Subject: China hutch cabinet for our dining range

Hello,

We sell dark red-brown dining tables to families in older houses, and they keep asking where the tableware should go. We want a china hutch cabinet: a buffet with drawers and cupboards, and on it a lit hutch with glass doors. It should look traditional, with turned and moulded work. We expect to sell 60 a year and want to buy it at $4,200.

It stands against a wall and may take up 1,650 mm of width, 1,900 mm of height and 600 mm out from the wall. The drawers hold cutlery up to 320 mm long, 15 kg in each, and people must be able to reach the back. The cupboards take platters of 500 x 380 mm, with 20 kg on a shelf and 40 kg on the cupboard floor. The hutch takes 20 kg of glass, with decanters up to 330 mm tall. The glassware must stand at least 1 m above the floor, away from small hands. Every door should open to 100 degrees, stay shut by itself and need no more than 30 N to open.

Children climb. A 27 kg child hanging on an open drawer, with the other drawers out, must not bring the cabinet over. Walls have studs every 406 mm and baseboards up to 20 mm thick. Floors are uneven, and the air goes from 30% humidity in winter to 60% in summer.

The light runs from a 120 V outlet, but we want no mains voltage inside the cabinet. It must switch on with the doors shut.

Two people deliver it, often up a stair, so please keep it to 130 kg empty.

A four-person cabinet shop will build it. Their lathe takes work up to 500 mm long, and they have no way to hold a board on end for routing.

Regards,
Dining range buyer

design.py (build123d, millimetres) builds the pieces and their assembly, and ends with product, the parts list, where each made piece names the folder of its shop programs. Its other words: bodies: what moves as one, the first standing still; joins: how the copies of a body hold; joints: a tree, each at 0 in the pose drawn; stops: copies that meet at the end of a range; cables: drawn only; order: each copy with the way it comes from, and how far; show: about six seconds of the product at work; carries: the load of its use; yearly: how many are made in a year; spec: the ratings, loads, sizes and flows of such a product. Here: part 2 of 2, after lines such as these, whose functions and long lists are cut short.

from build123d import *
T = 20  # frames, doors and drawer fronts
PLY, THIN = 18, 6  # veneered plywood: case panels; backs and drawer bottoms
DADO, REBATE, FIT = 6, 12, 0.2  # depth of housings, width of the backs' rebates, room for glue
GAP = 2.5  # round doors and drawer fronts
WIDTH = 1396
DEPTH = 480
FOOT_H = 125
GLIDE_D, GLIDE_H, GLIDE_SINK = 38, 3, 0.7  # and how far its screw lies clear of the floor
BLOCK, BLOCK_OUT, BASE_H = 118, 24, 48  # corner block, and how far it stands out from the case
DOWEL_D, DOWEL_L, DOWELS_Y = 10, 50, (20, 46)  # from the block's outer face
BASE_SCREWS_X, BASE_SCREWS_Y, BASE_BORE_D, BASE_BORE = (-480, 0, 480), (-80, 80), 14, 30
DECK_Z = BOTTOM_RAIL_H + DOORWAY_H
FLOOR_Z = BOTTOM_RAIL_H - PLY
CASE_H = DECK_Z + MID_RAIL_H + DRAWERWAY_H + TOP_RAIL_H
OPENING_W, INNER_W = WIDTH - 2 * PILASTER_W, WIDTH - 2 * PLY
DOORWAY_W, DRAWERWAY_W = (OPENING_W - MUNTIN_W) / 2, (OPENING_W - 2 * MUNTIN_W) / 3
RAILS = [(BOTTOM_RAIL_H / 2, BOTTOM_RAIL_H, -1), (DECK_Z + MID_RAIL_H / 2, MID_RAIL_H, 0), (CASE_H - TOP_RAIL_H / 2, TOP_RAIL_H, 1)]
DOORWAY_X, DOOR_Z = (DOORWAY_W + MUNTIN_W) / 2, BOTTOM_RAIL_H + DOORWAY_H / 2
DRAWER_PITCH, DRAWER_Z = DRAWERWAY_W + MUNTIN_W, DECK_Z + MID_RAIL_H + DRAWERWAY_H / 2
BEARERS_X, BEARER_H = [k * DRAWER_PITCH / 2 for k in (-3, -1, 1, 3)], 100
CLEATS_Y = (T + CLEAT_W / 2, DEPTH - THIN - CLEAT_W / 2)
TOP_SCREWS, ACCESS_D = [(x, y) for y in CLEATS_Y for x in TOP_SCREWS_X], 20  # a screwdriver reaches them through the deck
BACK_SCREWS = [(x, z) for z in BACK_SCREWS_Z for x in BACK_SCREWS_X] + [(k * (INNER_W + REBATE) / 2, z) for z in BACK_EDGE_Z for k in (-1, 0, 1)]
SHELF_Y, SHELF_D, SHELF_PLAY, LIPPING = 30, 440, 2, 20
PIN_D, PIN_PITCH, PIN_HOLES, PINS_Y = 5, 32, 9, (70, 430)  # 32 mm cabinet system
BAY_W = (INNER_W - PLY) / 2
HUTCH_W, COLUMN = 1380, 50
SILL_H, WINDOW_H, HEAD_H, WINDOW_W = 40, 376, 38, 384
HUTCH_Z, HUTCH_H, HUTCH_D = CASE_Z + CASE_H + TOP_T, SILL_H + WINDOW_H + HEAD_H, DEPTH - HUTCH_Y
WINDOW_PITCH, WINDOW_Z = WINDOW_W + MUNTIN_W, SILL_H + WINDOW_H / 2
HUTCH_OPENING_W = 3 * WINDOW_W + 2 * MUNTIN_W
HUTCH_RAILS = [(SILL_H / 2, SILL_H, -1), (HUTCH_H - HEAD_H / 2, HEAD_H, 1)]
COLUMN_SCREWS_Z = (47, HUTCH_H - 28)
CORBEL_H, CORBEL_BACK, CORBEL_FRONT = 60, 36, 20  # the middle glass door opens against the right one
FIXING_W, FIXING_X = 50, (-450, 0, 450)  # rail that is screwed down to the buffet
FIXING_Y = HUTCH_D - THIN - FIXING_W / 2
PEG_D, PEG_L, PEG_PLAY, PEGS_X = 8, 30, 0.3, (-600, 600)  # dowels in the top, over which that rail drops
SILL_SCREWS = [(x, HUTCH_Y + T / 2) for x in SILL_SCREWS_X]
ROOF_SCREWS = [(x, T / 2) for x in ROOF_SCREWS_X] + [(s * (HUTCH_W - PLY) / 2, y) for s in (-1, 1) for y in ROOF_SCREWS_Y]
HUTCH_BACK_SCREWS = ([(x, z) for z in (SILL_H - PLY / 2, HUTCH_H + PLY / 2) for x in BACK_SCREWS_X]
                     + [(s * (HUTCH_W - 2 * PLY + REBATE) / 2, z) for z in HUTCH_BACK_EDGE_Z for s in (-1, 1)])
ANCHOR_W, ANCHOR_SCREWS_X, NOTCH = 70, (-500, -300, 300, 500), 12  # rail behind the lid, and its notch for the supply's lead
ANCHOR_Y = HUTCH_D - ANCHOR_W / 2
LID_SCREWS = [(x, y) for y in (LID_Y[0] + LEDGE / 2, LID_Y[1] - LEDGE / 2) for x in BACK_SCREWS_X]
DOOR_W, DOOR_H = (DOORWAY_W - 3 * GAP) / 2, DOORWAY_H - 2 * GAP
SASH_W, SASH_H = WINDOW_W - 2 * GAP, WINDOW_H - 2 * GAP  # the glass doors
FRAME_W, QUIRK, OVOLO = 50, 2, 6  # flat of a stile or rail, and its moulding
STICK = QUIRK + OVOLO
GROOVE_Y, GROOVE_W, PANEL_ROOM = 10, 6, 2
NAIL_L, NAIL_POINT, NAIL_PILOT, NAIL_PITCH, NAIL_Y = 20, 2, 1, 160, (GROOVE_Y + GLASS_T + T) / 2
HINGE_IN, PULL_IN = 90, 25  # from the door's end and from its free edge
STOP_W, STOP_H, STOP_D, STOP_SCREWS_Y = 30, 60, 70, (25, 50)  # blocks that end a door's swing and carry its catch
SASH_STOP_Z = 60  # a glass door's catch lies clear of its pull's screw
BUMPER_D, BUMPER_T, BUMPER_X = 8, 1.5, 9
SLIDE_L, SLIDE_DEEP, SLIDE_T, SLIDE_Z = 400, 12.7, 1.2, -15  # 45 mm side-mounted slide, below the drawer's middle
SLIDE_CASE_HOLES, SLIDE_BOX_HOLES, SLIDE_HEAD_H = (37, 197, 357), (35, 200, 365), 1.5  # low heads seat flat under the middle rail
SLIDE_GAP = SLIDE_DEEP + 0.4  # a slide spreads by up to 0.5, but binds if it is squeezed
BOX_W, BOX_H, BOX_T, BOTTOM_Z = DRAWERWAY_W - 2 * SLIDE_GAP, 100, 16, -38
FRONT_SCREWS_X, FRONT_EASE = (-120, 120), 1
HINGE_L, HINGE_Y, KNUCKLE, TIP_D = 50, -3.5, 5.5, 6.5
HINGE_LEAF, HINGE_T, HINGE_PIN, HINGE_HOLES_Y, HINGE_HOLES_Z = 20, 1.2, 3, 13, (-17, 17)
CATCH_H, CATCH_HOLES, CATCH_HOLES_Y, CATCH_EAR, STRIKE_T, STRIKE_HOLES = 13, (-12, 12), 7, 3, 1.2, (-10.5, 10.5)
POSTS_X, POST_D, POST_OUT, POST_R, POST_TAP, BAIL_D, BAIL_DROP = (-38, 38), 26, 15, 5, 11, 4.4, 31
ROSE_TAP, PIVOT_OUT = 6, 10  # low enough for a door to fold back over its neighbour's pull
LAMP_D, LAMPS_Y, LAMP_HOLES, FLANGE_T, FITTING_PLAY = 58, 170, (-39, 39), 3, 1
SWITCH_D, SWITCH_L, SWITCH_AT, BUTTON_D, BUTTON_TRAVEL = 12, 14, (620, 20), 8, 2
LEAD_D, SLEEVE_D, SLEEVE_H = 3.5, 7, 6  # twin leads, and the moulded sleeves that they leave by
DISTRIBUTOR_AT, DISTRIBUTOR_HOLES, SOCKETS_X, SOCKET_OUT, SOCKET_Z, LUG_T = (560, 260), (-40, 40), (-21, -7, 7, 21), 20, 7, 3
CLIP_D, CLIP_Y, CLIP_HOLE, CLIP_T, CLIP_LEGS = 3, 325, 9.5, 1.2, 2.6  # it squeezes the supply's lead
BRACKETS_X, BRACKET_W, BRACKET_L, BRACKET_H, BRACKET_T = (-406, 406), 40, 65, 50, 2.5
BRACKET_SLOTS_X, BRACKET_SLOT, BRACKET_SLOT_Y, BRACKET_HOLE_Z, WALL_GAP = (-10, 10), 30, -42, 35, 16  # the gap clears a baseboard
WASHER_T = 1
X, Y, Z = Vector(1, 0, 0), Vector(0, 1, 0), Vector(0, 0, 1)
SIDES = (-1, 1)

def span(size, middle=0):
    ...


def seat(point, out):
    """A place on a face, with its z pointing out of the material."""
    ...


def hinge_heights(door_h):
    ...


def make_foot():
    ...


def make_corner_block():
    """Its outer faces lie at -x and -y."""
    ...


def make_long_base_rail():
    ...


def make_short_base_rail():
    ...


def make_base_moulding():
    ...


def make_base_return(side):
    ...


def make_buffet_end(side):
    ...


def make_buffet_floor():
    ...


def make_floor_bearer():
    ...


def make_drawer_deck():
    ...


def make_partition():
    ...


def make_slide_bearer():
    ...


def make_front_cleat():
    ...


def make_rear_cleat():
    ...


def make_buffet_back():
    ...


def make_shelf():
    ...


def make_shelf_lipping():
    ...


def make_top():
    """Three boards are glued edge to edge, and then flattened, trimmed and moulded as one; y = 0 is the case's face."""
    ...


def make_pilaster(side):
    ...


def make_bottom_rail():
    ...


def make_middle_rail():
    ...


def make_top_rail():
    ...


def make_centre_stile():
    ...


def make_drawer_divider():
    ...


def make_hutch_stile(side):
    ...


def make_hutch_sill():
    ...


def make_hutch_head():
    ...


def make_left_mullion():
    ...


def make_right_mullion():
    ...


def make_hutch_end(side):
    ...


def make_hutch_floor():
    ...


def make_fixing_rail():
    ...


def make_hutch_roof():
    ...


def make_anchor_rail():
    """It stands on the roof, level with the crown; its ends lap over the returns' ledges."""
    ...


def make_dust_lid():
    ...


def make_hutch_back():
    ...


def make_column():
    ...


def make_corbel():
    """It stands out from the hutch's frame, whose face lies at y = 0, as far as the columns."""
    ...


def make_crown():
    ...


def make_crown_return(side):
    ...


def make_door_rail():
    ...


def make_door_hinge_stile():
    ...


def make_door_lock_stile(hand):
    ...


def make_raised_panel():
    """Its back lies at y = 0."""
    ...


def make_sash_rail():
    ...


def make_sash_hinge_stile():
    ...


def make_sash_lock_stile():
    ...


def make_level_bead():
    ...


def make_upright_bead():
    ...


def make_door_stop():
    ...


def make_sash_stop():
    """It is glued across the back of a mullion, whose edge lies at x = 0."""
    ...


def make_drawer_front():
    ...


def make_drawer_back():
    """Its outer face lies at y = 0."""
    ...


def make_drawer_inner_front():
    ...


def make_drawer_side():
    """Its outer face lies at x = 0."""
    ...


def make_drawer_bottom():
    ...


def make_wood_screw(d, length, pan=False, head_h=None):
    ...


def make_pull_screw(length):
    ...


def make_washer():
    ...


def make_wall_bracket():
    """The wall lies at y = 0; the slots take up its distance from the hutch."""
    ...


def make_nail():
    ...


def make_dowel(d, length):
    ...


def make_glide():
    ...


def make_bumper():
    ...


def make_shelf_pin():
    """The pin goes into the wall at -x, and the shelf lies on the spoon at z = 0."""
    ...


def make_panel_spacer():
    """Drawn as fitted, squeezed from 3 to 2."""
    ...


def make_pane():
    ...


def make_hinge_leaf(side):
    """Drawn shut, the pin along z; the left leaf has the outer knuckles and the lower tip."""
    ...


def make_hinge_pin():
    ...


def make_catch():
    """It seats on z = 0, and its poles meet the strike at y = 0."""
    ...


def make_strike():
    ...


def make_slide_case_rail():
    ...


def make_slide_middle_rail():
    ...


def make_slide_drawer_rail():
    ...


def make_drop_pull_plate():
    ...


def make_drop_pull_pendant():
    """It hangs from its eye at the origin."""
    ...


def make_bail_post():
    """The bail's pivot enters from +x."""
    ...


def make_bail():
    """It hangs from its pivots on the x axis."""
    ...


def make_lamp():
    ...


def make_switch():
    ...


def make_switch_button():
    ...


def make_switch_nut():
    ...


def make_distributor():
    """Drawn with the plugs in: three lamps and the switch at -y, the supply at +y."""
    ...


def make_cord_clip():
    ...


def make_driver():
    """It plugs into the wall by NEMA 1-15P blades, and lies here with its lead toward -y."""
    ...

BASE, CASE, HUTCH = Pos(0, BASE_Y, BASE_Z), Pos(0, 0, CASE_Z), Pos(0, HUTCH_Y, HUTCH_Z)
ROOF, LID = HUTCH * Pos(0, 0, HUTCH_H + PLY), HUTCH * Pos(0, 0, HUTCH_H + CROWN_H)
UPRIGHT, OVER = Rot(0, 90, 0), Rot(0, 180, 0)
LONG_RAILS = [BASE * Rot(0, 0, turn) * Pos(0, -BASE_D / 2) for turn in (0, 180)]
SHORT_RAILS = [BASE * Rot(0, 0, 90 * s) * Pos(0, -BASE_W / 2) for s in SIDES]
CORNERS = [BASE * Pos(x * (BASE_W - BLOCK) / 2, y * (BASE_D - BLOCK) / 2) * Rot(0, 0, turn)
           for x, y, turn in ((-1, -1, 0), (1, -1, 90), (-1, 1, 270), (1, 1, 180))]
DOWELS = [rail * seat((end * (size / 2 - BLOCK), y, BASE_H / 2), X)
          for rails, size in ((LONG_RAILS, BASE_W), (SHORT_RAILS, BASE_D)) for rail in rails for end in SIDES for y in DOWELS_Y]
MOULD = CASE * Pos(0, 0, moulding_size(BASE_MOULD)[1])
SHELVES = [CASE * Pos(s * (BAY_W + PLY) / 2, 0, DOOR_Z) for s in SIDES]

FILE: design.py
# A door: its middle, its hinge side, its width and its height
PANEL_DOORS = [(CASE * Pos(s * DOORWAY_X + hand * (DOOR_W + GAP) / 2, 0, DOOR_Z), hand, DOOR_W, DOOR_H) for s in SIDES for hand in SIDES]

SASHES = [(HUTCH * Pos(k * WINDOW_PITCH, 0, WINDOW_Z), hand, SASH_W, SASH_H) for k, hand in ((-1, -1), (0, 1), (1, 1))]
DOORS = PANEL_DOORS + SASHES
HINGES = [at * Pos(hand * (w / 2 + GAP - KNUCKLE / 2), HINGE_Y, z) for at, hand, w, h in DOORS for z in hinge_heights(h)]
PULLS = [at * Pos(-hand * (w / 2 - PULL_IN), 0, 0) for at, hand, w, h in DOORS]
DOOR_STOPS = [CASE * Pos(s * DOORWAY_X, T, DECK_Z - STOP_H / 2) for s in SIDES]
SASH_STOPS = [at * Pos(-hand * WINDOW_W / 2, T, 0) * Rot(0, 90 - 90 * hand, 0) * Pos(0, 0, SASH_STOP_Z) for at, hand, w, h in SASHES]
STOP_SIDES = [(stop, s) for stop in DOOR_STOPS for s in SIDES] + [(stop, 1) for stop in SASH_STOPS]  # one for each door
CATCHES = [stop * Pos(s * STOP_W / 2, STRIKE_T, 0) * Rot(0, 90 * s, 0) for stop, s in STOP_SIDES]
DRAWERS = [CASE * Pos(k * DRAWER_PITCH, 0, DRAWER_Z) for k in (-1, 0, 1)]
SLIDES = [at * Pos(s * DRAWERWAY_W / 2, T, SLIDE_Z) * Rot(0, 90 + 90 * s, 0) for at in DRAWERS for s in SIDES]
LAMPS = [ROOF * Pos(k * WINDOW_PITCH, LAMPS_Y, -PLY) for k in (-1, 0, 1)]
SWITCH, DISTRIBUTOR = LID * Pos(SWITCH_AT) * OVER, ROOF * Pos(DISTRIBUTOR_AT)
CORD_CLIP, DRIVER = ROOF * Pos(DISTRIBUTOR_AT[0], CLIP_Y), Pos(DISTRIBUTOR_AT[0], DEPTH + 100, 0)
BRACKETS = [LID * Pos(x, HUTCH_D + WALL_GAP, 0) for x in BRACKETS_X]


def rails_of(doors):
    return [at * turn * Pos(0, 0, (FRAME_W - h) / 2) for at, hand, w, h in doors for turn in (Rot(), OVER)]


def stiles_of(doors, ends=SIDES):
    """Hinge stiles are end 1, lock stiles end -1."""
    return [at * Rot(0, -90 * hand * end, 0) * Pos(0, 0, (FRAME_W - w) / 2) for at, hand, w, h in doors for end in ends]


def at_each(places, part):
    return [place * part for place in places]


def seats(places, points, out):
    return [place * seat(point, out) for place in places for point in points]


if __name__ == "__main__":
    case_screw, small_screw, catch_screw = make_wood_screw(4, 40, pan=True), make_wood_screw(3, 16), make_wood_screw(3, 16, pan=True)
    back_screw, on_washer = make_wood_screw(3, 20), Pos(0, 0, WASHER_T)
    top_seats, sill_seats = [seats([CASE], [(x, y, CASE_H - PLY) for x, y in screws], -Z) for screws in (TOP_SCREWS, SILL_SCREWS)]
    bracket_seats = seats(BRACKETS, [(x, BRACKET_SLOT_Y, BRACKET_T) for x in BRACKET_SLOTS_X], Z)
    clip_seat = CORD_CLIP * Pos(CLIP_HOLE, 0, CLIP_LEGS)
    assembly = Compound(children=[
        *at_each([at * Pos(0, 0, -FOOT_H) for at in CORNERS], make_foot()),  # Foot
        *at_each([at * Pos(0, 0, -FOOT_H) for at in CORNERS], make_glide()),  # Glide
        *at_each(CORNERS, make_corner_block()),  # Corner block
        *at_each(LONG_RAILS, make_long_base_rail()),  # Long base rail
        *at_each(SHORT_RAILS, make_short_base_rail()),  # Short base rail
        *at_each(DOWELS, make_dowel(DOWEL_D, DOWEL_L)),  # Dowel
        MOULD * make_base_moulding(),  # Base moulding-1
        MOULD * Pos(-WIDTH / 2, DEPTH / 2) * Rot(0, 0, -90) * make_base_return(-1),  # Left base return-1
        MOULD * Pos(WIDTH / 2, DEPTH / 2) * Rot(0, 0, 90) * make_base_return(1),  # Right base return-1

        CASE * Pos(-INNER_W / 2, 0, 0) * make_buffet_end(-1),  # Left buffet end-1
        CASE * Pos(INNER_W / 2, 0, 0) * make_buffet_end(1),  # Right buffet end-1
        CASE * Pos(0, 0, FLOOR_Z) * make_buffet_floor(),  # Buffet floor-1
        CASE * Pos(0, DEPTH - BLOCK_OUT - T / 2, 0) * make_floor_bearer(),  # Floor bearer-1
        CASE * Pos(0, 0, DOOR_Z) * make_partition(),  # Partition-1
        CASE * Pos(0, 0, DECK_Z) * make_drawer_deck(),  # Drawer deck-1
        *at_each([CASE * Pos(x, 0, DECK_Z + PLY - DADO) for x in BEARERS_X], make_slide_bearer()),  # Slide bearer
        CASE * Pos(0, CLEATS_Y[0], CASE_H - PLY) * make_front_cleat(),  # Front cleat-1
        CASE * Pos(0, CLEATS_Y[1], CASE_H - PLY) * make_rear_cleat(),  # Rear cleat-1
        CASE * Pos(0, DEPTH, 0) * make_buffet_back(),  # Buffet back-1
        CASE * Pos(-OPENING_W / 2, 0, 0) * make_pilaster(-1),  # Left pilaster-1
        CASE * Pos(OPENING_W / 2, 0, 0) * make_pilaster(1),  # Right pilaster-1
        CASE * Pos(0, 0, RAILS[0][0]) * make_bottom_rail(),  # Bottom rail-1
        CASE * Pos(0, 0, RAILS[1][0]) * make_middle_rail(),  # Middle rail-1
        CASE * Pos(0, 0, RAILS[2][0]) * make_top_rail(),  # Top rail-1
        CASE * Pos(0, 0, DOOR_Z) * UPRIGHT * make_centre_stile(),  # Centre stile-1
        *at_each([CASE * Pos(x, 0, DRAWER_Z) * UPRIGHT for x in span(DRAWER_PITCH)], make_drawer_divider()),  # Drawer divider
        CASE * Pos(0, 0, CASE_H) * make_top(),  # Top-1
        *at_each([HUTCH * Pos(x, FIXING_Y, 0) for x in PEGS_X], make_dowel(PEG_D, PEG_L)),  # Hutch dowel

        *at_each([at * Pos(0, SHELF_Y, 0) for at in SHELVES], make_shelf()),  # Shelf
        *at_each([at * Pos(0, SHELF_Y, 0) for at in SHELVES], make_shelf_lipping()),  # Shelf lipping
        *at_each([at * Pos(s * BAY_W / 2, y, 0) * Rot(0, 0, 90 + 90 * s) for at in SHELVES for s in SIDES for y in PINS_Y], make_shelf_pin()),  # Shelf pin

        HUTCH * Pos(PLY - HUTCH_W / 2, 0, 0) * make_hutch_end(-1),  # Left hutch end-1
        HUTCH * Pos(HUTCH_W / 2 - PLY, 0, 0) * make_hutch_end(1),  # Right hutch end-1
        HUTCH * Pos(0, 0, SILL_H - PLY) * make_hutch_floor(),  # Hutch floor-1
        HUTCH * Pos(0, FIXING_Y, 0) * make_fixing_rail(),  # Fixing rail-1

        HUTCH * Pos(0, 0, HUTCH_H) * make_hutch_roof(),  # Hutch roof-1
        HUTCH * Pos(0, HUTCH_D, 0) * make_hutch_back(),  # Hutch back-1
        HUTCH * Pos(-HUTCH_OPENING_W / 2, 0, 0) * make_hutch_stile(-1),  # Left hutch stile-1
        HUTCH * Pos(HUTCH_OPENING_W / 2, 0, 0) * make_hutch_stile(1),  # Right hutch stile-1
        HUTCH * Pos(0, 0, HUTCH_RAILS[0][0]) * make_hutch_sill(),  # Hutch sill-1
        HUTCH * Pos(0, 0, HUTCH_RAILS[1][0]) * make_hutch_head(),  # Hutch head-1
        HUTCH * Pos(-WINDOW_PITCH / 2, 0, WINDOW_Z) * UPRIGHT * make_left_mullion(),  # Left mullion-1
        HUTCH * Pos(WINDOW_PITCH / 2, 0, WINDOW_Z) * UPRIGHT * make_right_mullion(),  # Right mullion-1
        *at_each([HUTCH * Pos(x, -COLUMN / 2, 0) for x in span(HUTCH_W - COLUMN)], make_column()),  # Column
        *at_each([HUTCH * Pos(x, 0, HUTCH_H - CORBEL_H) for x in span(WINDOW_PITCH)], make_corbel()),  # Corbel
        HUTCH * Pos(0, -COLUMN, HUTCH_H) * OVER * make_crown(),  # Crown-1
        HUTCH * Pos(-HUTCH_W / 2, (HUTCH_D - COLUMN) / 2, HUTCH_H) * Rot(0, 0, -90) * OVER * make_crown_return(-1),  # Left crown return-1
        HUTCH * Pos(HUTCH_W / 2, (HUTCH_D - COLUMN) / 2, HUTCH_H) * Rot(0, 0, 90) * OVER * make_crown_return(1),  # Right crown return-1
        ROOF * make_anchor_rail(),  # Anchor rail-1
        LID * make_dust_lid(),  # Dust lid-1

        *at_each(rails_of(PANEL_DOORS), make_door_rail()),  # Door rail
        *at_each(stiles_of(PANEL_DOORS, [1]), make_door_hinge_stile()),  # Door hinge stile
        *at_each(stiles_of(PANEL_DOORS[::2], [-1]), make_door_lock_stile(-1)),  # Left door lock stile
        *at_each(stiles_of(PANEL_DOORS[1::2], [-1]), make_door_lock_stile(1)),  # Right door lock stile
        *at_each([door[0] * Pos(0, GROOVE_Y + GROOVE_W - FIT / 2, 0) for door in PANEL_DOORS], make_raised_panel()),  # Raised panel
        *at_each([at * Pos(0, GROOVE_Y + GROOVE_W / 2, FRAME_W / 2) for door in PANEL_DOORS for at in rails_of([door]) + stiles_of([door])],
                 make_panel_spacer()),  # Panel spacer
        *at_each(rails_of(SASHES), make_sash_rail()),  # Sash rail
        *at_each(stiles_of(SASHES, [1]), make_sash_hinge_stile()),  # Sash hinge stile
        *at_each(stiles_of(SASHES, [-1]), make_sash_lock_stile()),  # Sash lock stile
        *at_each([door[0] * Pos(0, GROOVE_Y, 0) for door in SASHES], make_pane()),  # Pane
        *at_each([at * Pos(0, 0, FRAME_W / 2) for at in rails_of(SASHES)], make_level_bead()),  # Level bead
        *at_each([at * Pos(0, 0, FRAME_W / 2) for at in stiles_of(SASHES)], make_upright_bead()),  # Upright bead
        *at_each(seats([at for door in SASHES for at in rails_of([door]) + stiles_of([door])],
                       [(x, NAIL_Y, FRAME_W / 2 + STICK) for x in span(NAIL_PITCH)], Z), make_nail()),  # Nail
        *at_each(DOOR_STOPS, make_door_stop()),  # Door stop
        *at_each(SASH_STOPS, make_sash_stop()),  # Sash stop
        *at_each([stop * seat((s * BUMPER_X, BUMPER_T, 0), -Y) for stop, s in STOP_SIDES], make_bumper()),  # Bumper
        *at_each(HINGES, make_hinge_leaf(-1)),  # Left hinge leaf
        *at_each(HINGES, make_hinge_leaf(1)),  # Right hinge leaf
        *at_each(HINGES, make_hinge_pin()),  # Hinge pin
        *at_each(CATCHES, make_catch()),  # Catch
        *at_each(CATCHES, make_strike()),  # Strike
        *at_each(PULLS, make_drop_pull_plate()),  # Pull plate
        *at_each([at * Pos(0, -PIVOT_OUT, 0) for at in PULLS], make_drop_pull_pendant()),  # Pendant

        *at_each(DRAWERS, make_drawer_front()),  # Drawer front
        *at_each([at * Pos(0, T, 0) for at in DRAWERS], make_drawer_inner_front()),  # Drawer inner front
        *at_each([at * Pos(0, T + SLIDE_L, 0) * Rot(0, 0, 180) for at in DRAWERS], make_drawer_back()),  # Drawer back
        *at_each([at * Pos(s * BOX_W / 2, T + SLIDE_L / 2, 0) * Rot(0, 0, 90 + 90 * s) for at in DRAWERS for s in SIDES], make_drawer_side()),  # Drawer side
        *at_each([at * Pos(0, T + SLIDE_L / 2, BOTTOM_Z) for at in DRAWERS], make_drawer_bottom()),  # Drawer bottom
        *at_each(SLIDES, make_slide_case_rail()),  # Slide case rail
        *at_each(SLIDES, make_slide_middle_rail()),  # Slide middle rail
        *at_each(SLIDES, make_slide_drawer_rail()),  # Slide drawer rail
        *at_each([at * Pos(x, 0, 0) * turn for at in DRAWERS for x, turn in zip(POSTS_X, (Rot(), OVER))], make_bail_post()),  # Bail post
        *at_each([at * Pos(0, -POST_OUT, 0) for at in DRAWERS], make_bail()),  # Bail

        *at_each(LAMPS, make_lamp()),  # Lamp
        SWITCH * make_switch(),  # Switch-1
        SWITCH * make_switch_button(),  # Switch button-1
        SWITCH * Pos(0, 0, THIN) * make_switch_nut(),  # Switch nut-1
        DISTRIBUTOR * make_distributor(),  # Distributor-1
        CORD_CLIP * make_cord_clip(),  # Cord clip-1
        DRIVER * make_driver(),  # Driver-1
        *at_each(BRACKETS, make_wall_bracket()),  # Wall bracket

        *at_each(seats(LONG_RAILS, [(x, BLOCK_OUT + T / 2, BASE_BORE) for x in BASE_SCREWS_X], -Z)
                 + seats(SHORT_RAILS, [(y, BLOCK_OUT + PLY / 2, BASE_BORE) for y in BASE_SCREWS_Y], -Z), case_screw),  # Base screw
        *at_each(seats(CORNERS, [(0, 0, GLIDE_SINK - GLIDE_H - FOOT_H)], -Z), small_screw),  # Glide screw
        *at_each([*top_seats, *sill_seats, *bracket_seats, clip_seat], make_washer()),  # Washer
        *at_each([at * on_washer for at in top_seats], case_screw),  # Top screw
        *at_each([at * on_washer for at in sill_seats], make_wood_screw(4, 70, pan=True)),  # Sill screw
        *at_each([at * on_washer for at in bracket_seats], make_wood_screw(4, 25, pan=True)),  # Bracket screw
        *at_each(seats(DOOR_STOPS, [(0, y, STOP_H / 2 + PLY) for y in STOP_SCREWS_Y], Z), case_screw),  # Stop screw
        *at_each(seats([ROOF], [(x, y, 0) for x, y in ROOF_SCREWS], Z), make_wood_screw(4, 40)),  # Roof screw
        *at_each(seats([ROOF], [(x, ANCHOR_Y, -PLY) for x in ANCHOR_SCREWS_X], -Z), case_screw),  # Anchor rail screw
        *at_each(seats([LID], [(x, y, 0) for x, y in LID_SCREWS], Z), back_screw),  # Lid screw
        *at_each(seats([HUTCH], [(x, T, z) for x in span(HUTCH_W - COLUMN) for z in COLUMN_SCREWS_Z], Y), case_screw),  # Column screw
        *at_each(seats([HUTCH], [(x, FIXING_Y, SILL_H) for x in FIXING_X], Z), make_wood_screw(4, 60)),  # Hutch screw
        *at_each(seats([CASE], [(x, DEPTH, z) for x, z in BACK_SCREWS], Y), back_screw),  # Buffet back screw
        *at_each(seats([HUTCH], [(x, HUTCH_D, z) for x, z in HUTCH_BACK_SCREWS], Y), back_screw),  # Hutch back screw
        *at_each(seats(HINGES, [(HINGE_T - KNUCKLE / 2, HINGE_HOLES_Y, z) for z in HINGE_HOLES_Z], X), small_screw),  # Left leaf screw
        *at_each(seats(HINGES, [(KNUCKLE / 2 - HINGE_T, HINGE_HOLES_Y, z) for z in HINGE_HOLES_Z], -X), small_screw),  # Right leaf screw
        *at_each(seats(CATCHES, [(x, 0, CATCH_H / 2) for x in STRIKE_HOLES], Y), small_screw),  # Strike screw
        *at_each(seats(CATCHES, [(x, CATCH_HOLES_Y, CATCH_EAR) for x in CATCH_HOLES], Z), catch_screw),  # Catch screw
        *at_each(seats([DISTRIBUTOR], [(x, 0, LUG_T) for x in DISTRIBUTOR_HOLES], Z), catch_screw),  # Distributor screw
        clip_seat * on_washer * make_wood_screw(4, 16, pan=True),  # Clip screw-1
        *at_each(seats(LAMPS, [(x, 0, -FLANGE_T) for x in LAMP_HOLES], -Z), small_screw),  # Lamp screw
        *at_each(seats(PULLS, [(0, T, 0)], Y), make_pull_screw(25)),  # Pull screw
        *at_each(seats(DRAWERS, [(x, T + BOX_T, 0) for x in POSTS_X], Y), make_pull_screw(45)),  # Bail screw
        *at_each(seats(DRAWERS, [(x, T + BOX_T, 0) for x in FRONT_SCREWS_X], Y), make_wood_screw(4, 30, pan=True)),  # Front screw
        *at_each(seats(SLIDES, [(SLIDE_T, y, 0) for y in SLIDE_CASE_HOLES], X), make_wood_screw(4, 16, True, SLIDE_HEAD_H)),  # Case rail screw
        *at_each(seats(SLIDES, [(SLIDE_GAP - SLIDE_T, y, 0) for y in SLIDE_BOX_HOLES], -X), make_wood_screw(4, 13, True, SLIDE_HEAD_H)),  # Drawer rail screw
    ])


# ---- Product

STAIN = "mahogany"  # a red-brown stain under varnish, on cherry and on cherry-veneered plywood
MADE = {
    ("cherry", STAIN): [
        "Foot", "Corner block", "Long base rail", "Short base rail", "Base moulding", "Left base return", "Right base return",
        "Left pilaster", "Right pilaster", "Bottom rail", "Middle rail", "Top rail", "Centre stile", "Drawer divider",
        "Top", "Shelf lipping", "Left hutch stile", "Right hutch stile",
        "Hutch sill", "Hutch head", "Left mullion", "Right mullion", "Column", "Corbel", "Crown", "Left crown return", "Right crown return",
        "Door rail", "Door hinge stile", "Left door lock stile", "Right door lock stile", "Raised panel", "Sash rail",
        "Sash hinge stile", "Sash lock stile", "Level bead", "Upright bead", "Door stop", "Sash stop", "Drawer front"],
    ("plywood", STAIN): [
        "Left buffet end", "Right buffet end", "Buffet floor", "Partition", "Drawer deck", "Buffet back", "Shelf",
        "Left hutch end", "Right hutch end", "Hutch floor", "Hutch roof", "Hutch back", "Dust lid"],
    ("maple", "maple"): ["Floor bearer", "Slide bearer", "Front cleat", "Rear cleat", "Fixing rail", "Anchor rail", "Drawer inner front", "Drawer back", "Drawer side"],
    ("plywood", "maple"): ["Drawer bottom"],
}


def unit(name, material, finish, grams, **more):
    return {"bought": name, "material": material, "finish": finish, "grams": grams, **more}


def thread(male, d, pitch, to):
    return [{"male": male, "d": d, "pitch": pitch, "from": [0, 0, 0], "to": to}]


def pan_head(d, length, grams, head="pan-head"):
    return unit(f"{head} wood screw {d} x {length}", "zinc steel", "zinc steel", grams, threads=thread(True, d, -0.45 * d, -length * Z))


HINGE = "antique steel cabinet butt hinge 50 x 40, loose pin with ball tips, 7 kg a pair"
CATCH = "brown magnetic cabinet catch 32 x 13 with strike, 2 kg"
SLIDE = "side-mounted soft-close drawer slide 45 x 400, full extension on balls, 45 kg"
DROP_PULL, BAIL_PULL = "teardrop cabinet pull, plate 33, M4", "swan-neck bail pull, 76 centres, M4"
PUSH_SWITCH = "latching furniture push switch 12 V 3 A, M12 bush with nut, twin lead with plug"
PEWTER = "#8f8a7c metal"
BOUGHT = {
    "Glide": unit("screw-on nylon furniture glide 38 x 3, 250 kg", "PA6", "brown plastic", 3.4),
    "Bumper": unit("self-adhesive door bumper 8 x 1.5", "rubber", "clear", 0.1),
    "Hutch dowel": unit("wood dowel 8 x 30, beech, plain", "beech", "beech", 1),
    "Dowel": unit("wood dowel 10 x 50, beech, fluted", "beech", "beech", 2.6),
    "Shelf pin": unit("spoon shelf support, 5 mm pin, steel, 15 kg", "mild steel", "nickel", 2.7),
    "Panel spacer": unit("self-adhesive foam panel spacer 25 x 5 x 3", "foam", "black rubber", 0.1),
    "Pane": unit("tempered glass 276 x 268 x 3, ground edges", "glass", "clear", 555),
    "Washer": unit("large washer ISO7093 M4, 12 x 1, zinc steel", "mild steel", "zinc steel", 0.8),
    "Wall bracket": unit("slotted steel anti-tip bracket 65 x 50 x 40 x 2.5, with a 5 x 60 wall screw", "mild steel", "zinc steel", 80),  # that screw goes into a stud on site, and isn't drawn
    "Nail": unit("nail 1.2 x 20, lost head 1.8, steel", "mild steel wire", "bright steel", 0.2),
    "Left hinge leaf": unit(HINGE, "zinc steel", "blackened steel", 13),
    "Right hinge leaf": unit(HINGE, "zinc steel", "blackened steel", 10),
    "Hinge pin": unit(HINGE, "zinc steel", "blackened steel", 4),
    "Catch": unit(CATCH, "abs", "brown plastic", 7.5),
    "Strike": unit(CATCH, "mild steel", "zinc steel", 3.2),
    "Pull plate": unit(DROP_PULL, "zinc", PEWTER, 26, threads=thread(False, 4, 0.7, -ROSE_TAP * Y)),
    "Pendant": unit(DROP_PULL, "zinc", PEWTER, 12),
    "Bail post": unit(BAIL_PULL, "zinc", PEWTER, 15, threads=thread(False, 4, 0.7, -POST_TAP * Y)),
    "Bail": unit(BAIL_PULL, "zinc", PEWTER, 20),
    "Slide case rail": unit(SLIDE, "zinc steel", "zinc steel", 231),
    "Slide middle rail": unit(SLIDE, "zinc steel", "zinc steel", 219),
    "Slide drawer rail": unit(SLIDE, "zinc steel", "zinc steel", 175),
    "Lamp": unit("recessed LED puck lamp 12 V 3 W, body 58, screwed flange, twin lead with plug", "aluminium", "white plastic", 45),
    "Switch": unit(PUSH_SWITCH, "abs", "black plastic", 6, threads=thread(True, SWITCH_D, 0.75, SWITCH_L * Z)),
    "Switch button": unit(PUSH_SWITCH, "abs", "black plastic", 0.4),
    "Switch nut": unit(PUSH_SWITCH, "abs", "black plastic", 1, threads=thread(False, SWITCH_D, 0.75, 3 * Z)),
    "Distributor": unit("plug-in LED distributor 12 V 3 A, three lamp sockets and a switch socket", "abs", "white plastic", 18),
    "Driver": unit("plug-in class 2 power supply 120 V to 12 V, 1 A, 12 W, NEMA 1-15P, double insulated, fused, 3 m twin lead with DC plug", "black plastic", "black plastic", 90),
    "Cord clip": unit("nylon P-clip 3 mm, 10 wide, M4, black", "PA6", "black plastic", 0.5),
    **{f"{use} screw": pan_head(4, 40, 3.4) for use in ("Base", "Top", "Stop", "Anchor rail", "Column")},
    **{f"{use} screw": {"bought": "WOOD 3x16"} for use in ("Left leaf", "Right leaf", "Strike", "Lamp", "Glide")},
    **{f"{use} screw": {"bought": "WOOD 3x20"} for use in ("Buffet back", "Hutch back", "Lid")},
    **{f"{use} screw": pan_head(3, 16, 0.9) for use in ("Catch", "Distributor")},
    "Case rail screw": pan_head(4, 16, 1.4, "low pan-head"),
    "Drawer rail screw": pan_head(4, 13, 1.2, "low pan-head"),
    "Clip screw": pan_head(4, 16, 1.6),
    "Front screw": pan_head(4, 30, 2.7),
    "Sill screw": pan_head(4, 70, 5.6),
    "Bracket screw": pan_head(4, 25, 2.3),
    "Roof screw": {"bought": "WOOD 4x40"},
    "Hutch screw": {"bought": "WOOD 4x60"},
    "Pull screw": {"bought": "ISO7045 M4x25"},
    "Bail screw": {"bought": "ISO7045 M4x45"},
}

def copies(name, count, group=0):
    """The names of one run of copies: copies("Nail", 8, 1) is Nail-9 to Nail-16."""
    return [f"{name}-{group * count + n + 1}" for n in range(count)]


def put(names, way=None, travel=40):
    """A step of assembly; a name without a number is the only copy."""
    names = [n if n[-1].isdigit() or n[0] == "@" else n + "-1" for n in ([names] if isinstance(names, str) else names)]
    return {"put": names} | ({"from": way, "travel": travel} if way else {})


def put_sides(left, right, travel=40, way=X):
    return [put(left, -way, travel), put(right, way, travel)]


def group(name, steps, way, travel):
    return [{"group": name, "steps": steps}, put("@" + name, way, travel)]


def joined(first, seconds, how="glue"):
    return [[a, b, how] for a in put(first)["put"] for b in put(seconds)["put"]]


def point(place, x=0, y=0, z=0):
    return (place * Pos(x, y, z)).position


bodies, joins, joints, stops = {"cabinet": []}, [], [], []
BUFFET_ENDS, HUTCH_ENDS = ["Left buffet end", "Right buffet end"], ["Left hutch end", "Right hutch end"]
PILASTERS, HUTCH_STILES = ["Left pilaster", "Right pilaster"], ["Left hutch stile", "Right hutch stile"]
BASE_RETURNS, CROWN_RETURNS = ["Left base return", "Right base return"], ["Left crown return", "Right crown return"]
CLEATS, MULLIONS = ["Front cleat", "Rear cleat"], ["Left mullion", "Right mullion"]

for k, name in enumerate(copies("Corner block", 4)):
    joins += joined(f"Foot-{k + 1}", name)
for k, (rail, corners) in enumerate([("Long base rail-1", (1, 2)), ("Long base rail-2", (4, 3)), ("Short base rail-1", (3, 1)), ("Short base rail-2", (2, 4))]):
    for end, corner in enumerate(corners):
        joins += joined(copies("Dowel", 2, 2 * k + end), [rail, f"Corner block-{corner}"])

for k in range(2):
    joins += joined(BUFFET_ENDS[k], [PILASTERS[k], BASE_RETURNS[k]]) + joined(HUTCH_ENDS[k], HUTCH_STILES[k])
    joins += joined(f"Shelf-{k + 1}", f"Shelf lipping-{k + 1}") + joined(f"Shelf-{k + 1}", copies("Shelf pin", 4, k), "rests")
joins += (joined(BUFFET_ENDS, ["Buffet floor", "Drawer deck", *CLEATS]) + joined("Buffet floor", ["Partition", "Floor bearer", "Bottom rail"])
          + joined("Drawer deck", ["Partition", "Middle rail", *copies("Slide bearer", 4), *copies("Door stop", 2)])
          + joined(PILASTERS, ["Bottom rail", "Middle rail", "Top rail"]) + joined("Centre stile", ["Bottom rail", "Middle rail"])
          + joined(copies("Drawer divider", 2), ["Middle rail", "Top rail"]) + joined("Top rail", "Front cleat")
          + joined("Base moulding", ["Bottom rail", *PILASTERS]) + joined("Top", copies("Hutch dowel", 2))
          + joined(HUTCH_STILES + MULLIONS, ["Hutch sill", "Hutch head"]) + joined("Hutch floor", [*HUTCH_ENDS, "Hutch sill", "Fixing rail"])
          + joined("Left mullion", copies("Sash stop", 2)) + joined("Right mullion", "Sash stop-3")
          + joined("Hutch head", copies("Corbel", 2)) + joined("Left mullion", "Corbel-1") + joined("Right mullion", "Corbel-2")
          + joined("Hutch roof", ["Crown", *CROWN_RETURNS, "Anchor rail"]) + joined("Crown", CROWN_RETURNS) + joined("Base moulding", BASE_RETURNS))

# Cases and doors are stained and varnished after gluing and before their hardware, here piece by piece
base = [put("Long base rail-1"), *put_sides(copies("Dowel", 2), copies("Dowel", 2, 1)), *put_sides("Corner block-1", "Corner block-2"),
        put(copies("Dowel", 2, 5) + copies("Dowel", 2, 6), Y), put(copies("Short base rail", 2), Y), put(copies("Dowel", 2, 4) + copies("Dowel", 2, 7), Y),
        *group("back of the base", [put("Long base rail-2"), *put_sides(copies("Dowel", 2, 3), copies("Dowel", 2, 2)),
                                    *put_sides("Corner block-3", "Corner block-4")], Y, 40),
        put(copies("Foot", 4), -Z), put(copies("Glide", 4), -Z), put(copies("Glide screw", 4), -Z)]
face_frame = [put("Bottom rail"), put("Centre stile", Z), put("Middle rail", Z), put(copies("Drawer divider", 2), Z), put("Top rail", Z), *put_sides(*PILASTERS)]
case = [put("Buffet floor"), put("Floor bearer", -Z), put("Partition", Z), put("Drawer deck", Z), put(copies("Slide bearer", 4), Z),
        *put_sides(*BUFFET_ENDS), put(CLEATS, Z), *group("face frame", face_frame, -Y, 40),
        put(copies("Door stop", 2), -Z), put(copies("Stop screw", 4), Z, 50)]
hutch_frame = [put("Hutch sill"), put(MULLIONS, Z), put("Hutch head", Z), *put_sides(*HUTCH_STILES),
               put(copies("Corbel", 2), -Y), put(copies("Column", 2), -Y), put(copies("Column screw", 4), Y, 50), *[put(stop, Y) for stop in copies("Sash stop", 3)]]
hutch = [put("Hutch floor"), put("Fixing rail", -Z), *put_sides(*HUTCH_ENDS), *group("hutch frame", hutch_frame, -Y, 40),
         put("Hutch roof", Z), put(copies("Roof screw", 6), Z, 50), put("Crown", -Y), *put_sides(*CROWN_RETURNS),
         put("Anchor rail", Z), put(copies("Anchor rail screw", 4), -Z, 50), put(copies("Lamp", 3), -Z), put(copies("Lamp screw", 6), -Z),
         put(["Distributor", "Cord clip"], Z), put("Washer-15", Z), put([*copies("Distributor screw", 2), "Clip screw"], Z),
         *group("lid", [put("Dust lid"), put(["Switch", "Switch button"], Z), put("Switch nut", -Z)], Z, 40), put(copies("Lid screw", len(LID_SCREWS)), Z),
         put("Hutch back", Y), put(copies("Hutch back screw", len(HUTCH_BACK_SCREWS)), Y)]
order = [*base, *group("buffet case", case, Z, 40), put(copies("Base screw", 10), -Z, 80), put("Base moulding", -Y), *put_sides(*BASE_RETURNS)]
for n, way in enumerate((X, -X) * 3):
    order += [put([f"Slide case rail-{n + 1}", f"Slide middle rail-{n + 1}"], way), put(copies("Case rail screw", 3, n), way)]
order += [put("Top", Z), put(copies("Washer", 8), -Z), put(copies("Top screw", 8), -Z, 50), put(copies("Hutch dowel", 2), Z),
          *[put(copies("Shelf pin", 2, k), way) for k, way in enumerate((X, -X) * 2)]]
for k in (1, 2):
    order += group(f"shelf {k}", [put(f"Shelf-{k}"), put(f"Shelf lipping-{k}", -Y)], Y, DEPTH)
order += [put("Buffet back", Y), put(copies("Buffet back screw", len(BACK_SCREWS)), Y), *group("hutch", hutch, Z, 40), put(copies("Hutch screw", 3), Z, 70),
          put(copies("Washer", 2, 4), -Z), put(copies("Sill screw", 2)) | {"path": [-90 * Z, -120 * Y]}, put("Driver", Z)]

DOOR_NAMES = ["first door", "second door", "third door", "fourth door", "left glass door", "middle glass door", "right glass door"]
SWINGS = [180, 175, 175, 180, 112, 109, 112]  # until a door meets a pilaster, its neighbour, a corbel or a column
for k, (name, (at, hand, w, h)) in enumerate(zip(DOOR_NAMES, DOORS)):
    out, n = hand * X, k % 4
    own, other = ("Left", "Right")[::hand]
    if k < 4:
        rails, stile, lock = copies("Door rail", 2, n), f"Door hinge stile-{n + 1}", f"{other} door lock stile-{n // 2 + 1}"
        spacers = copies("Panel spacer", 4, n)
        members = rails + [lock, stile]
        joins += [[spacer, member, "glue"] for spacer, member in zip(spacers, members)]
        steps = [put(stile), put(spacers[3], -out)]
        for spacer, member, way in zip(spacers, members, (Z, -Z, out)):
            steps += group(member + " with spacer", [put(member), put(spacer, way)], -out, w)
        steps.insert(-2, put(f"Raised panel-{n + 1}", -out, w))
        parts = members + spacers + [f"Raised panel-{n + 1}"]
    else:
        rails, stile, lock = copies("Sash rail", 2, n), f"Sash hinge stile-{n + 1}", f"Sash lock stile-{n + 1}"
        steps = [put(stile), put(rails, -out), put(lock, -out), put(f"Pane-{n + 1}", Y), put(copies("Level bead", 2, n), Y), put(copies("Upright bead", 2, n), Y),
                 *[put(copies("Nail", 2, 4 * n + i), way) for i, way in enumerate((Z, -Z, out, -out))]]
        parts = [part for step in steps for part in step["put"]]
        joins += joined(f"Pane-{n + 1}", [*rails, stile, lock])  # bedded in clear silicone against rattle, which isn't drawn
    joins += joined(rails, [stile, lock]) + joined(f"Bumper-{k + 1}", f"Door stop-{n // 2 + 1}" if k < 4 else f"Sash stop-{n + 1}")
    fittings = [put(copies(f"{own} hinge leaf", 2, k), out), put(copies(f"{own} leaf screw", 4, k), out), put(f"Strike-{k + 1}", Y),
                put(copies("Strike screw", 2, k), Y), put([f"Pull plate-{k + 1}", f"Pendant-{k + 1}"], -Y), put(f"Pull screw-{k + 1}", Y)]
    order += [put(f"Bumper-{k + 1}", -Y), put(f"Catch-{k + 1}", out), put(copies("Catch screw", 2, k), out),
              put(copies(f"{other} hinge leaf", 2, k), -out), put(copies(f"{other} leaf screw", 4, k), -out),
              {"group": name, "steps": steps + fittings}, put("@" + name, -Y) | {"turn": {"at": point(HINGES[2 * k]), "axis": hand * Z, "angle": 90}},
              put(copies("Hinge pin", 2, k), Z, 55)]
    bodies[name] = parts + [part for step in fittings for part in step["put"] if part != f"Pendant-{k + 1}"] + copies("Hinge pin", 2, k) * (hand > 0)
    bodies[name + " pendant"] = [f"Pendant-{k + 1}"]
    joints += [{"name": name, "type": "hinge", "on": "cabinet", "moves": name, "at": point(HINGES[2 * k]), "axis": hand * Z, "range": [0, SWINGS[k]],
                "holds_by": [f"Catch-{k + 1}", f"Strike-{k + 1}"]},  # the magnet holds it shut; open, it swings free
               {"name": name + " pendant", "type": "hinge", "on": name, "moves": name + " pendant", "at": point(PULLS[k], y=-PIVOT_OUT), "axis": -X, "slack": True}]
    stops += [{"joint": name, "at": 0, "between": [lock, f"Bumper-{k + 1}"]}]

for k, name in enumerate(["left drawer", "middle drawer", "right drawer"]):
    walls, sides, bail = [f"Drawer inner front-{k + 1}", f"Drawer back-{k + 1}"], copies("Drawer side", 2, k), f"Bail-{k + 1}"
    steps = [put(sides[0]), put(walls, X), put(f"Drawer bottom-{k + 1}", X, BOX_W), put(sides[1], X), put(f"Drawer front-{k + 1}", -Y),
             put(copies("Front screw", 2, k), Y), put([*copies("Bail post", 2, k), bail], -Y), put(copies("Bail screw", 2, k), Y, 50)]
    for n, s in enumerate(SIDES, 2 * k):
        steps += [put(f"Slide drawer rail-{n + 1}", s * X), put(copies("Drawer rail screw", 3, n), s * X)]
    order += group(name, steps, -Y, SLIDE_L + 2 * T)
    joins += joined(walls, sides)
    runners = [name + " left runner", name + " right runner"]
    bodies |= {runner: [rail] for runner, rail in zip(runners, copies("Slide middle rail", 2, k))}
    bodies[name] = [part for step in steps for part in step["put"] if part != bail]
    bodies[name + " bail"] = [bail]
    # The drawer runs on both runners alike, their soft-close springs keep it shut, and their levers let it come out
    left, right = [{"type": "slide", "at": point(at), "axis": -Y, "range": [0, SLIDE_L / 2]} for at in SLIDES[2 * k:2 * k + 2]]
    joints += [{"name": runners[0], "on": "cabinet", "moves": runners[0], **left},
               {"name": name, "on": runners[0], "moves": name, **left, "after": dict.fromkeys(runners, SLIDE_L / 2)},
               {"name": runners[1], "on": "cabinet", "moves": runners[1], **right, "after": {runners[0]: SLIDE_L / 2}},
               {"name": name + " bail", "type": "hinge", "on": name, "moves": name + " bail", "at": point(DRAWERS[k], y=-POST_OUT), "axis": -X, "slack": True}]

# On site it is pushed to the wall first, and then anchored from above
order += [put(copies("Wall bracket", 2), Z), put(copies("Washer", 14)[10:], Z), put(copies("Bracket screw", 4), Z)]

bodies["light button"] = ["Switch button-1"]
joints += [{"name": "light button", "type": "slide", "on": "cabinet", "moves": "light button", "at": point(SWITCH), "axis": -Z, "range": [0, BUTTON_TRAVEL]}]


def lead(colour, *places):
    return {"d": LEAD_D, "finish": colour + " plastic", "through": [["cabinet", *place] for place in places]}


# Each lead has two cores. In the distributor the supply's plus goes through the switch, and the three lamps lie in parallel
sockets = [(point(DISTRIBUTOR, x, -SOCKET_OUT, SOCKET_Z), -Y) for x in SOCKETS_X]
turns = [(point(DISTRIBUTOR, -60, -60 - x, SOCKET_Z), -X) for x in SOCKETS_X]
behind = HUTCH_D - CLIP_Y
cables = [*[lead("white", socket, turn, (point(at, SLEEVE_D / 2, 0, PLY + SLEEVE_H / 2), -X)) for socket, turn, at in zip(sockets, turns, LAMPS)],
          lead("white", sockets[-1], (point(SWITCH, 0, SLEEVE_D / 2, SWITCH_L + SLEEVE_H / 2), -Y)),
          lead("black", (point(DISTRIBUTOR, 0, SOCKET_OUT, SOCKET_Z), Y), *[(point(CORD_CLIP, 0, y, CLIP_D / 2 + CLIP_T), Y) for y in (0, behind)],
               (point(CORD_CLIP, 0, behind + WALL_GAP / 2, -10), -Z), (point(DRIVER, 0, -90, 90), -Z), (point(DRIVER, z=SOCKET_Z), Y))]

product = {
    "name": "Buffet with glazed hutch",
    "yearly": 60,
    "pieces": {name: {"folder": name.lower().replace(" ", "_"), "material": material, "finish": finish}
               for (material, finish), names in MADE.items() for name in names} | BOUGHT,
    "bodies": bodies, "joins": joins, "joints": joints, "stops": stops, "cables": cables, "order": order,
    "carries": [{"on": ["Shelf-1"], "newtons": 200}, {"on": ["Shelf-2"], "newtons": 200}, {"on": ["Buffet floor-1"], "newtons": 400},
                {"on": ["Hutch floor-1"], "newtons": 200}, {"on": ["Drawer bottom-2"], "newtons": 150}],
    "show": [{"move": {"right glass door pendant": 60, "third door pendant": 60, "fourth door pendant": 60, "left drawer bail": 70}, "seconds": 0.6},
             {"move": {"right glass door": 100, "third door": 100, "fourth door": 110, "left drawer left runner": 200, "left drawer right runner": 200, "left drawer": 200}, "seconds": 2},
             {"move": {"right glass door pendant": 0, "third door pendant": 0, "fourth door pendant": 0, "left drawer bail": 0, "light button": BUTTON_TRAVEL}, "seconds": 0.6},
             {"light": True, "seconds": 0.6},
             {"move": {"light button": 0}, "seconds": 0.2},
             {"move": {"right glass door": 0, "third door": 0, "fourth door": 0, "left drawer left runner": 0, "left drawer right runner": 0, "left drawer": 0}, "seconds": 2}],
    "spec": {"size": [1460, None, 1656 + BRACKET_H], "volts": 120, "watts": 11},
}
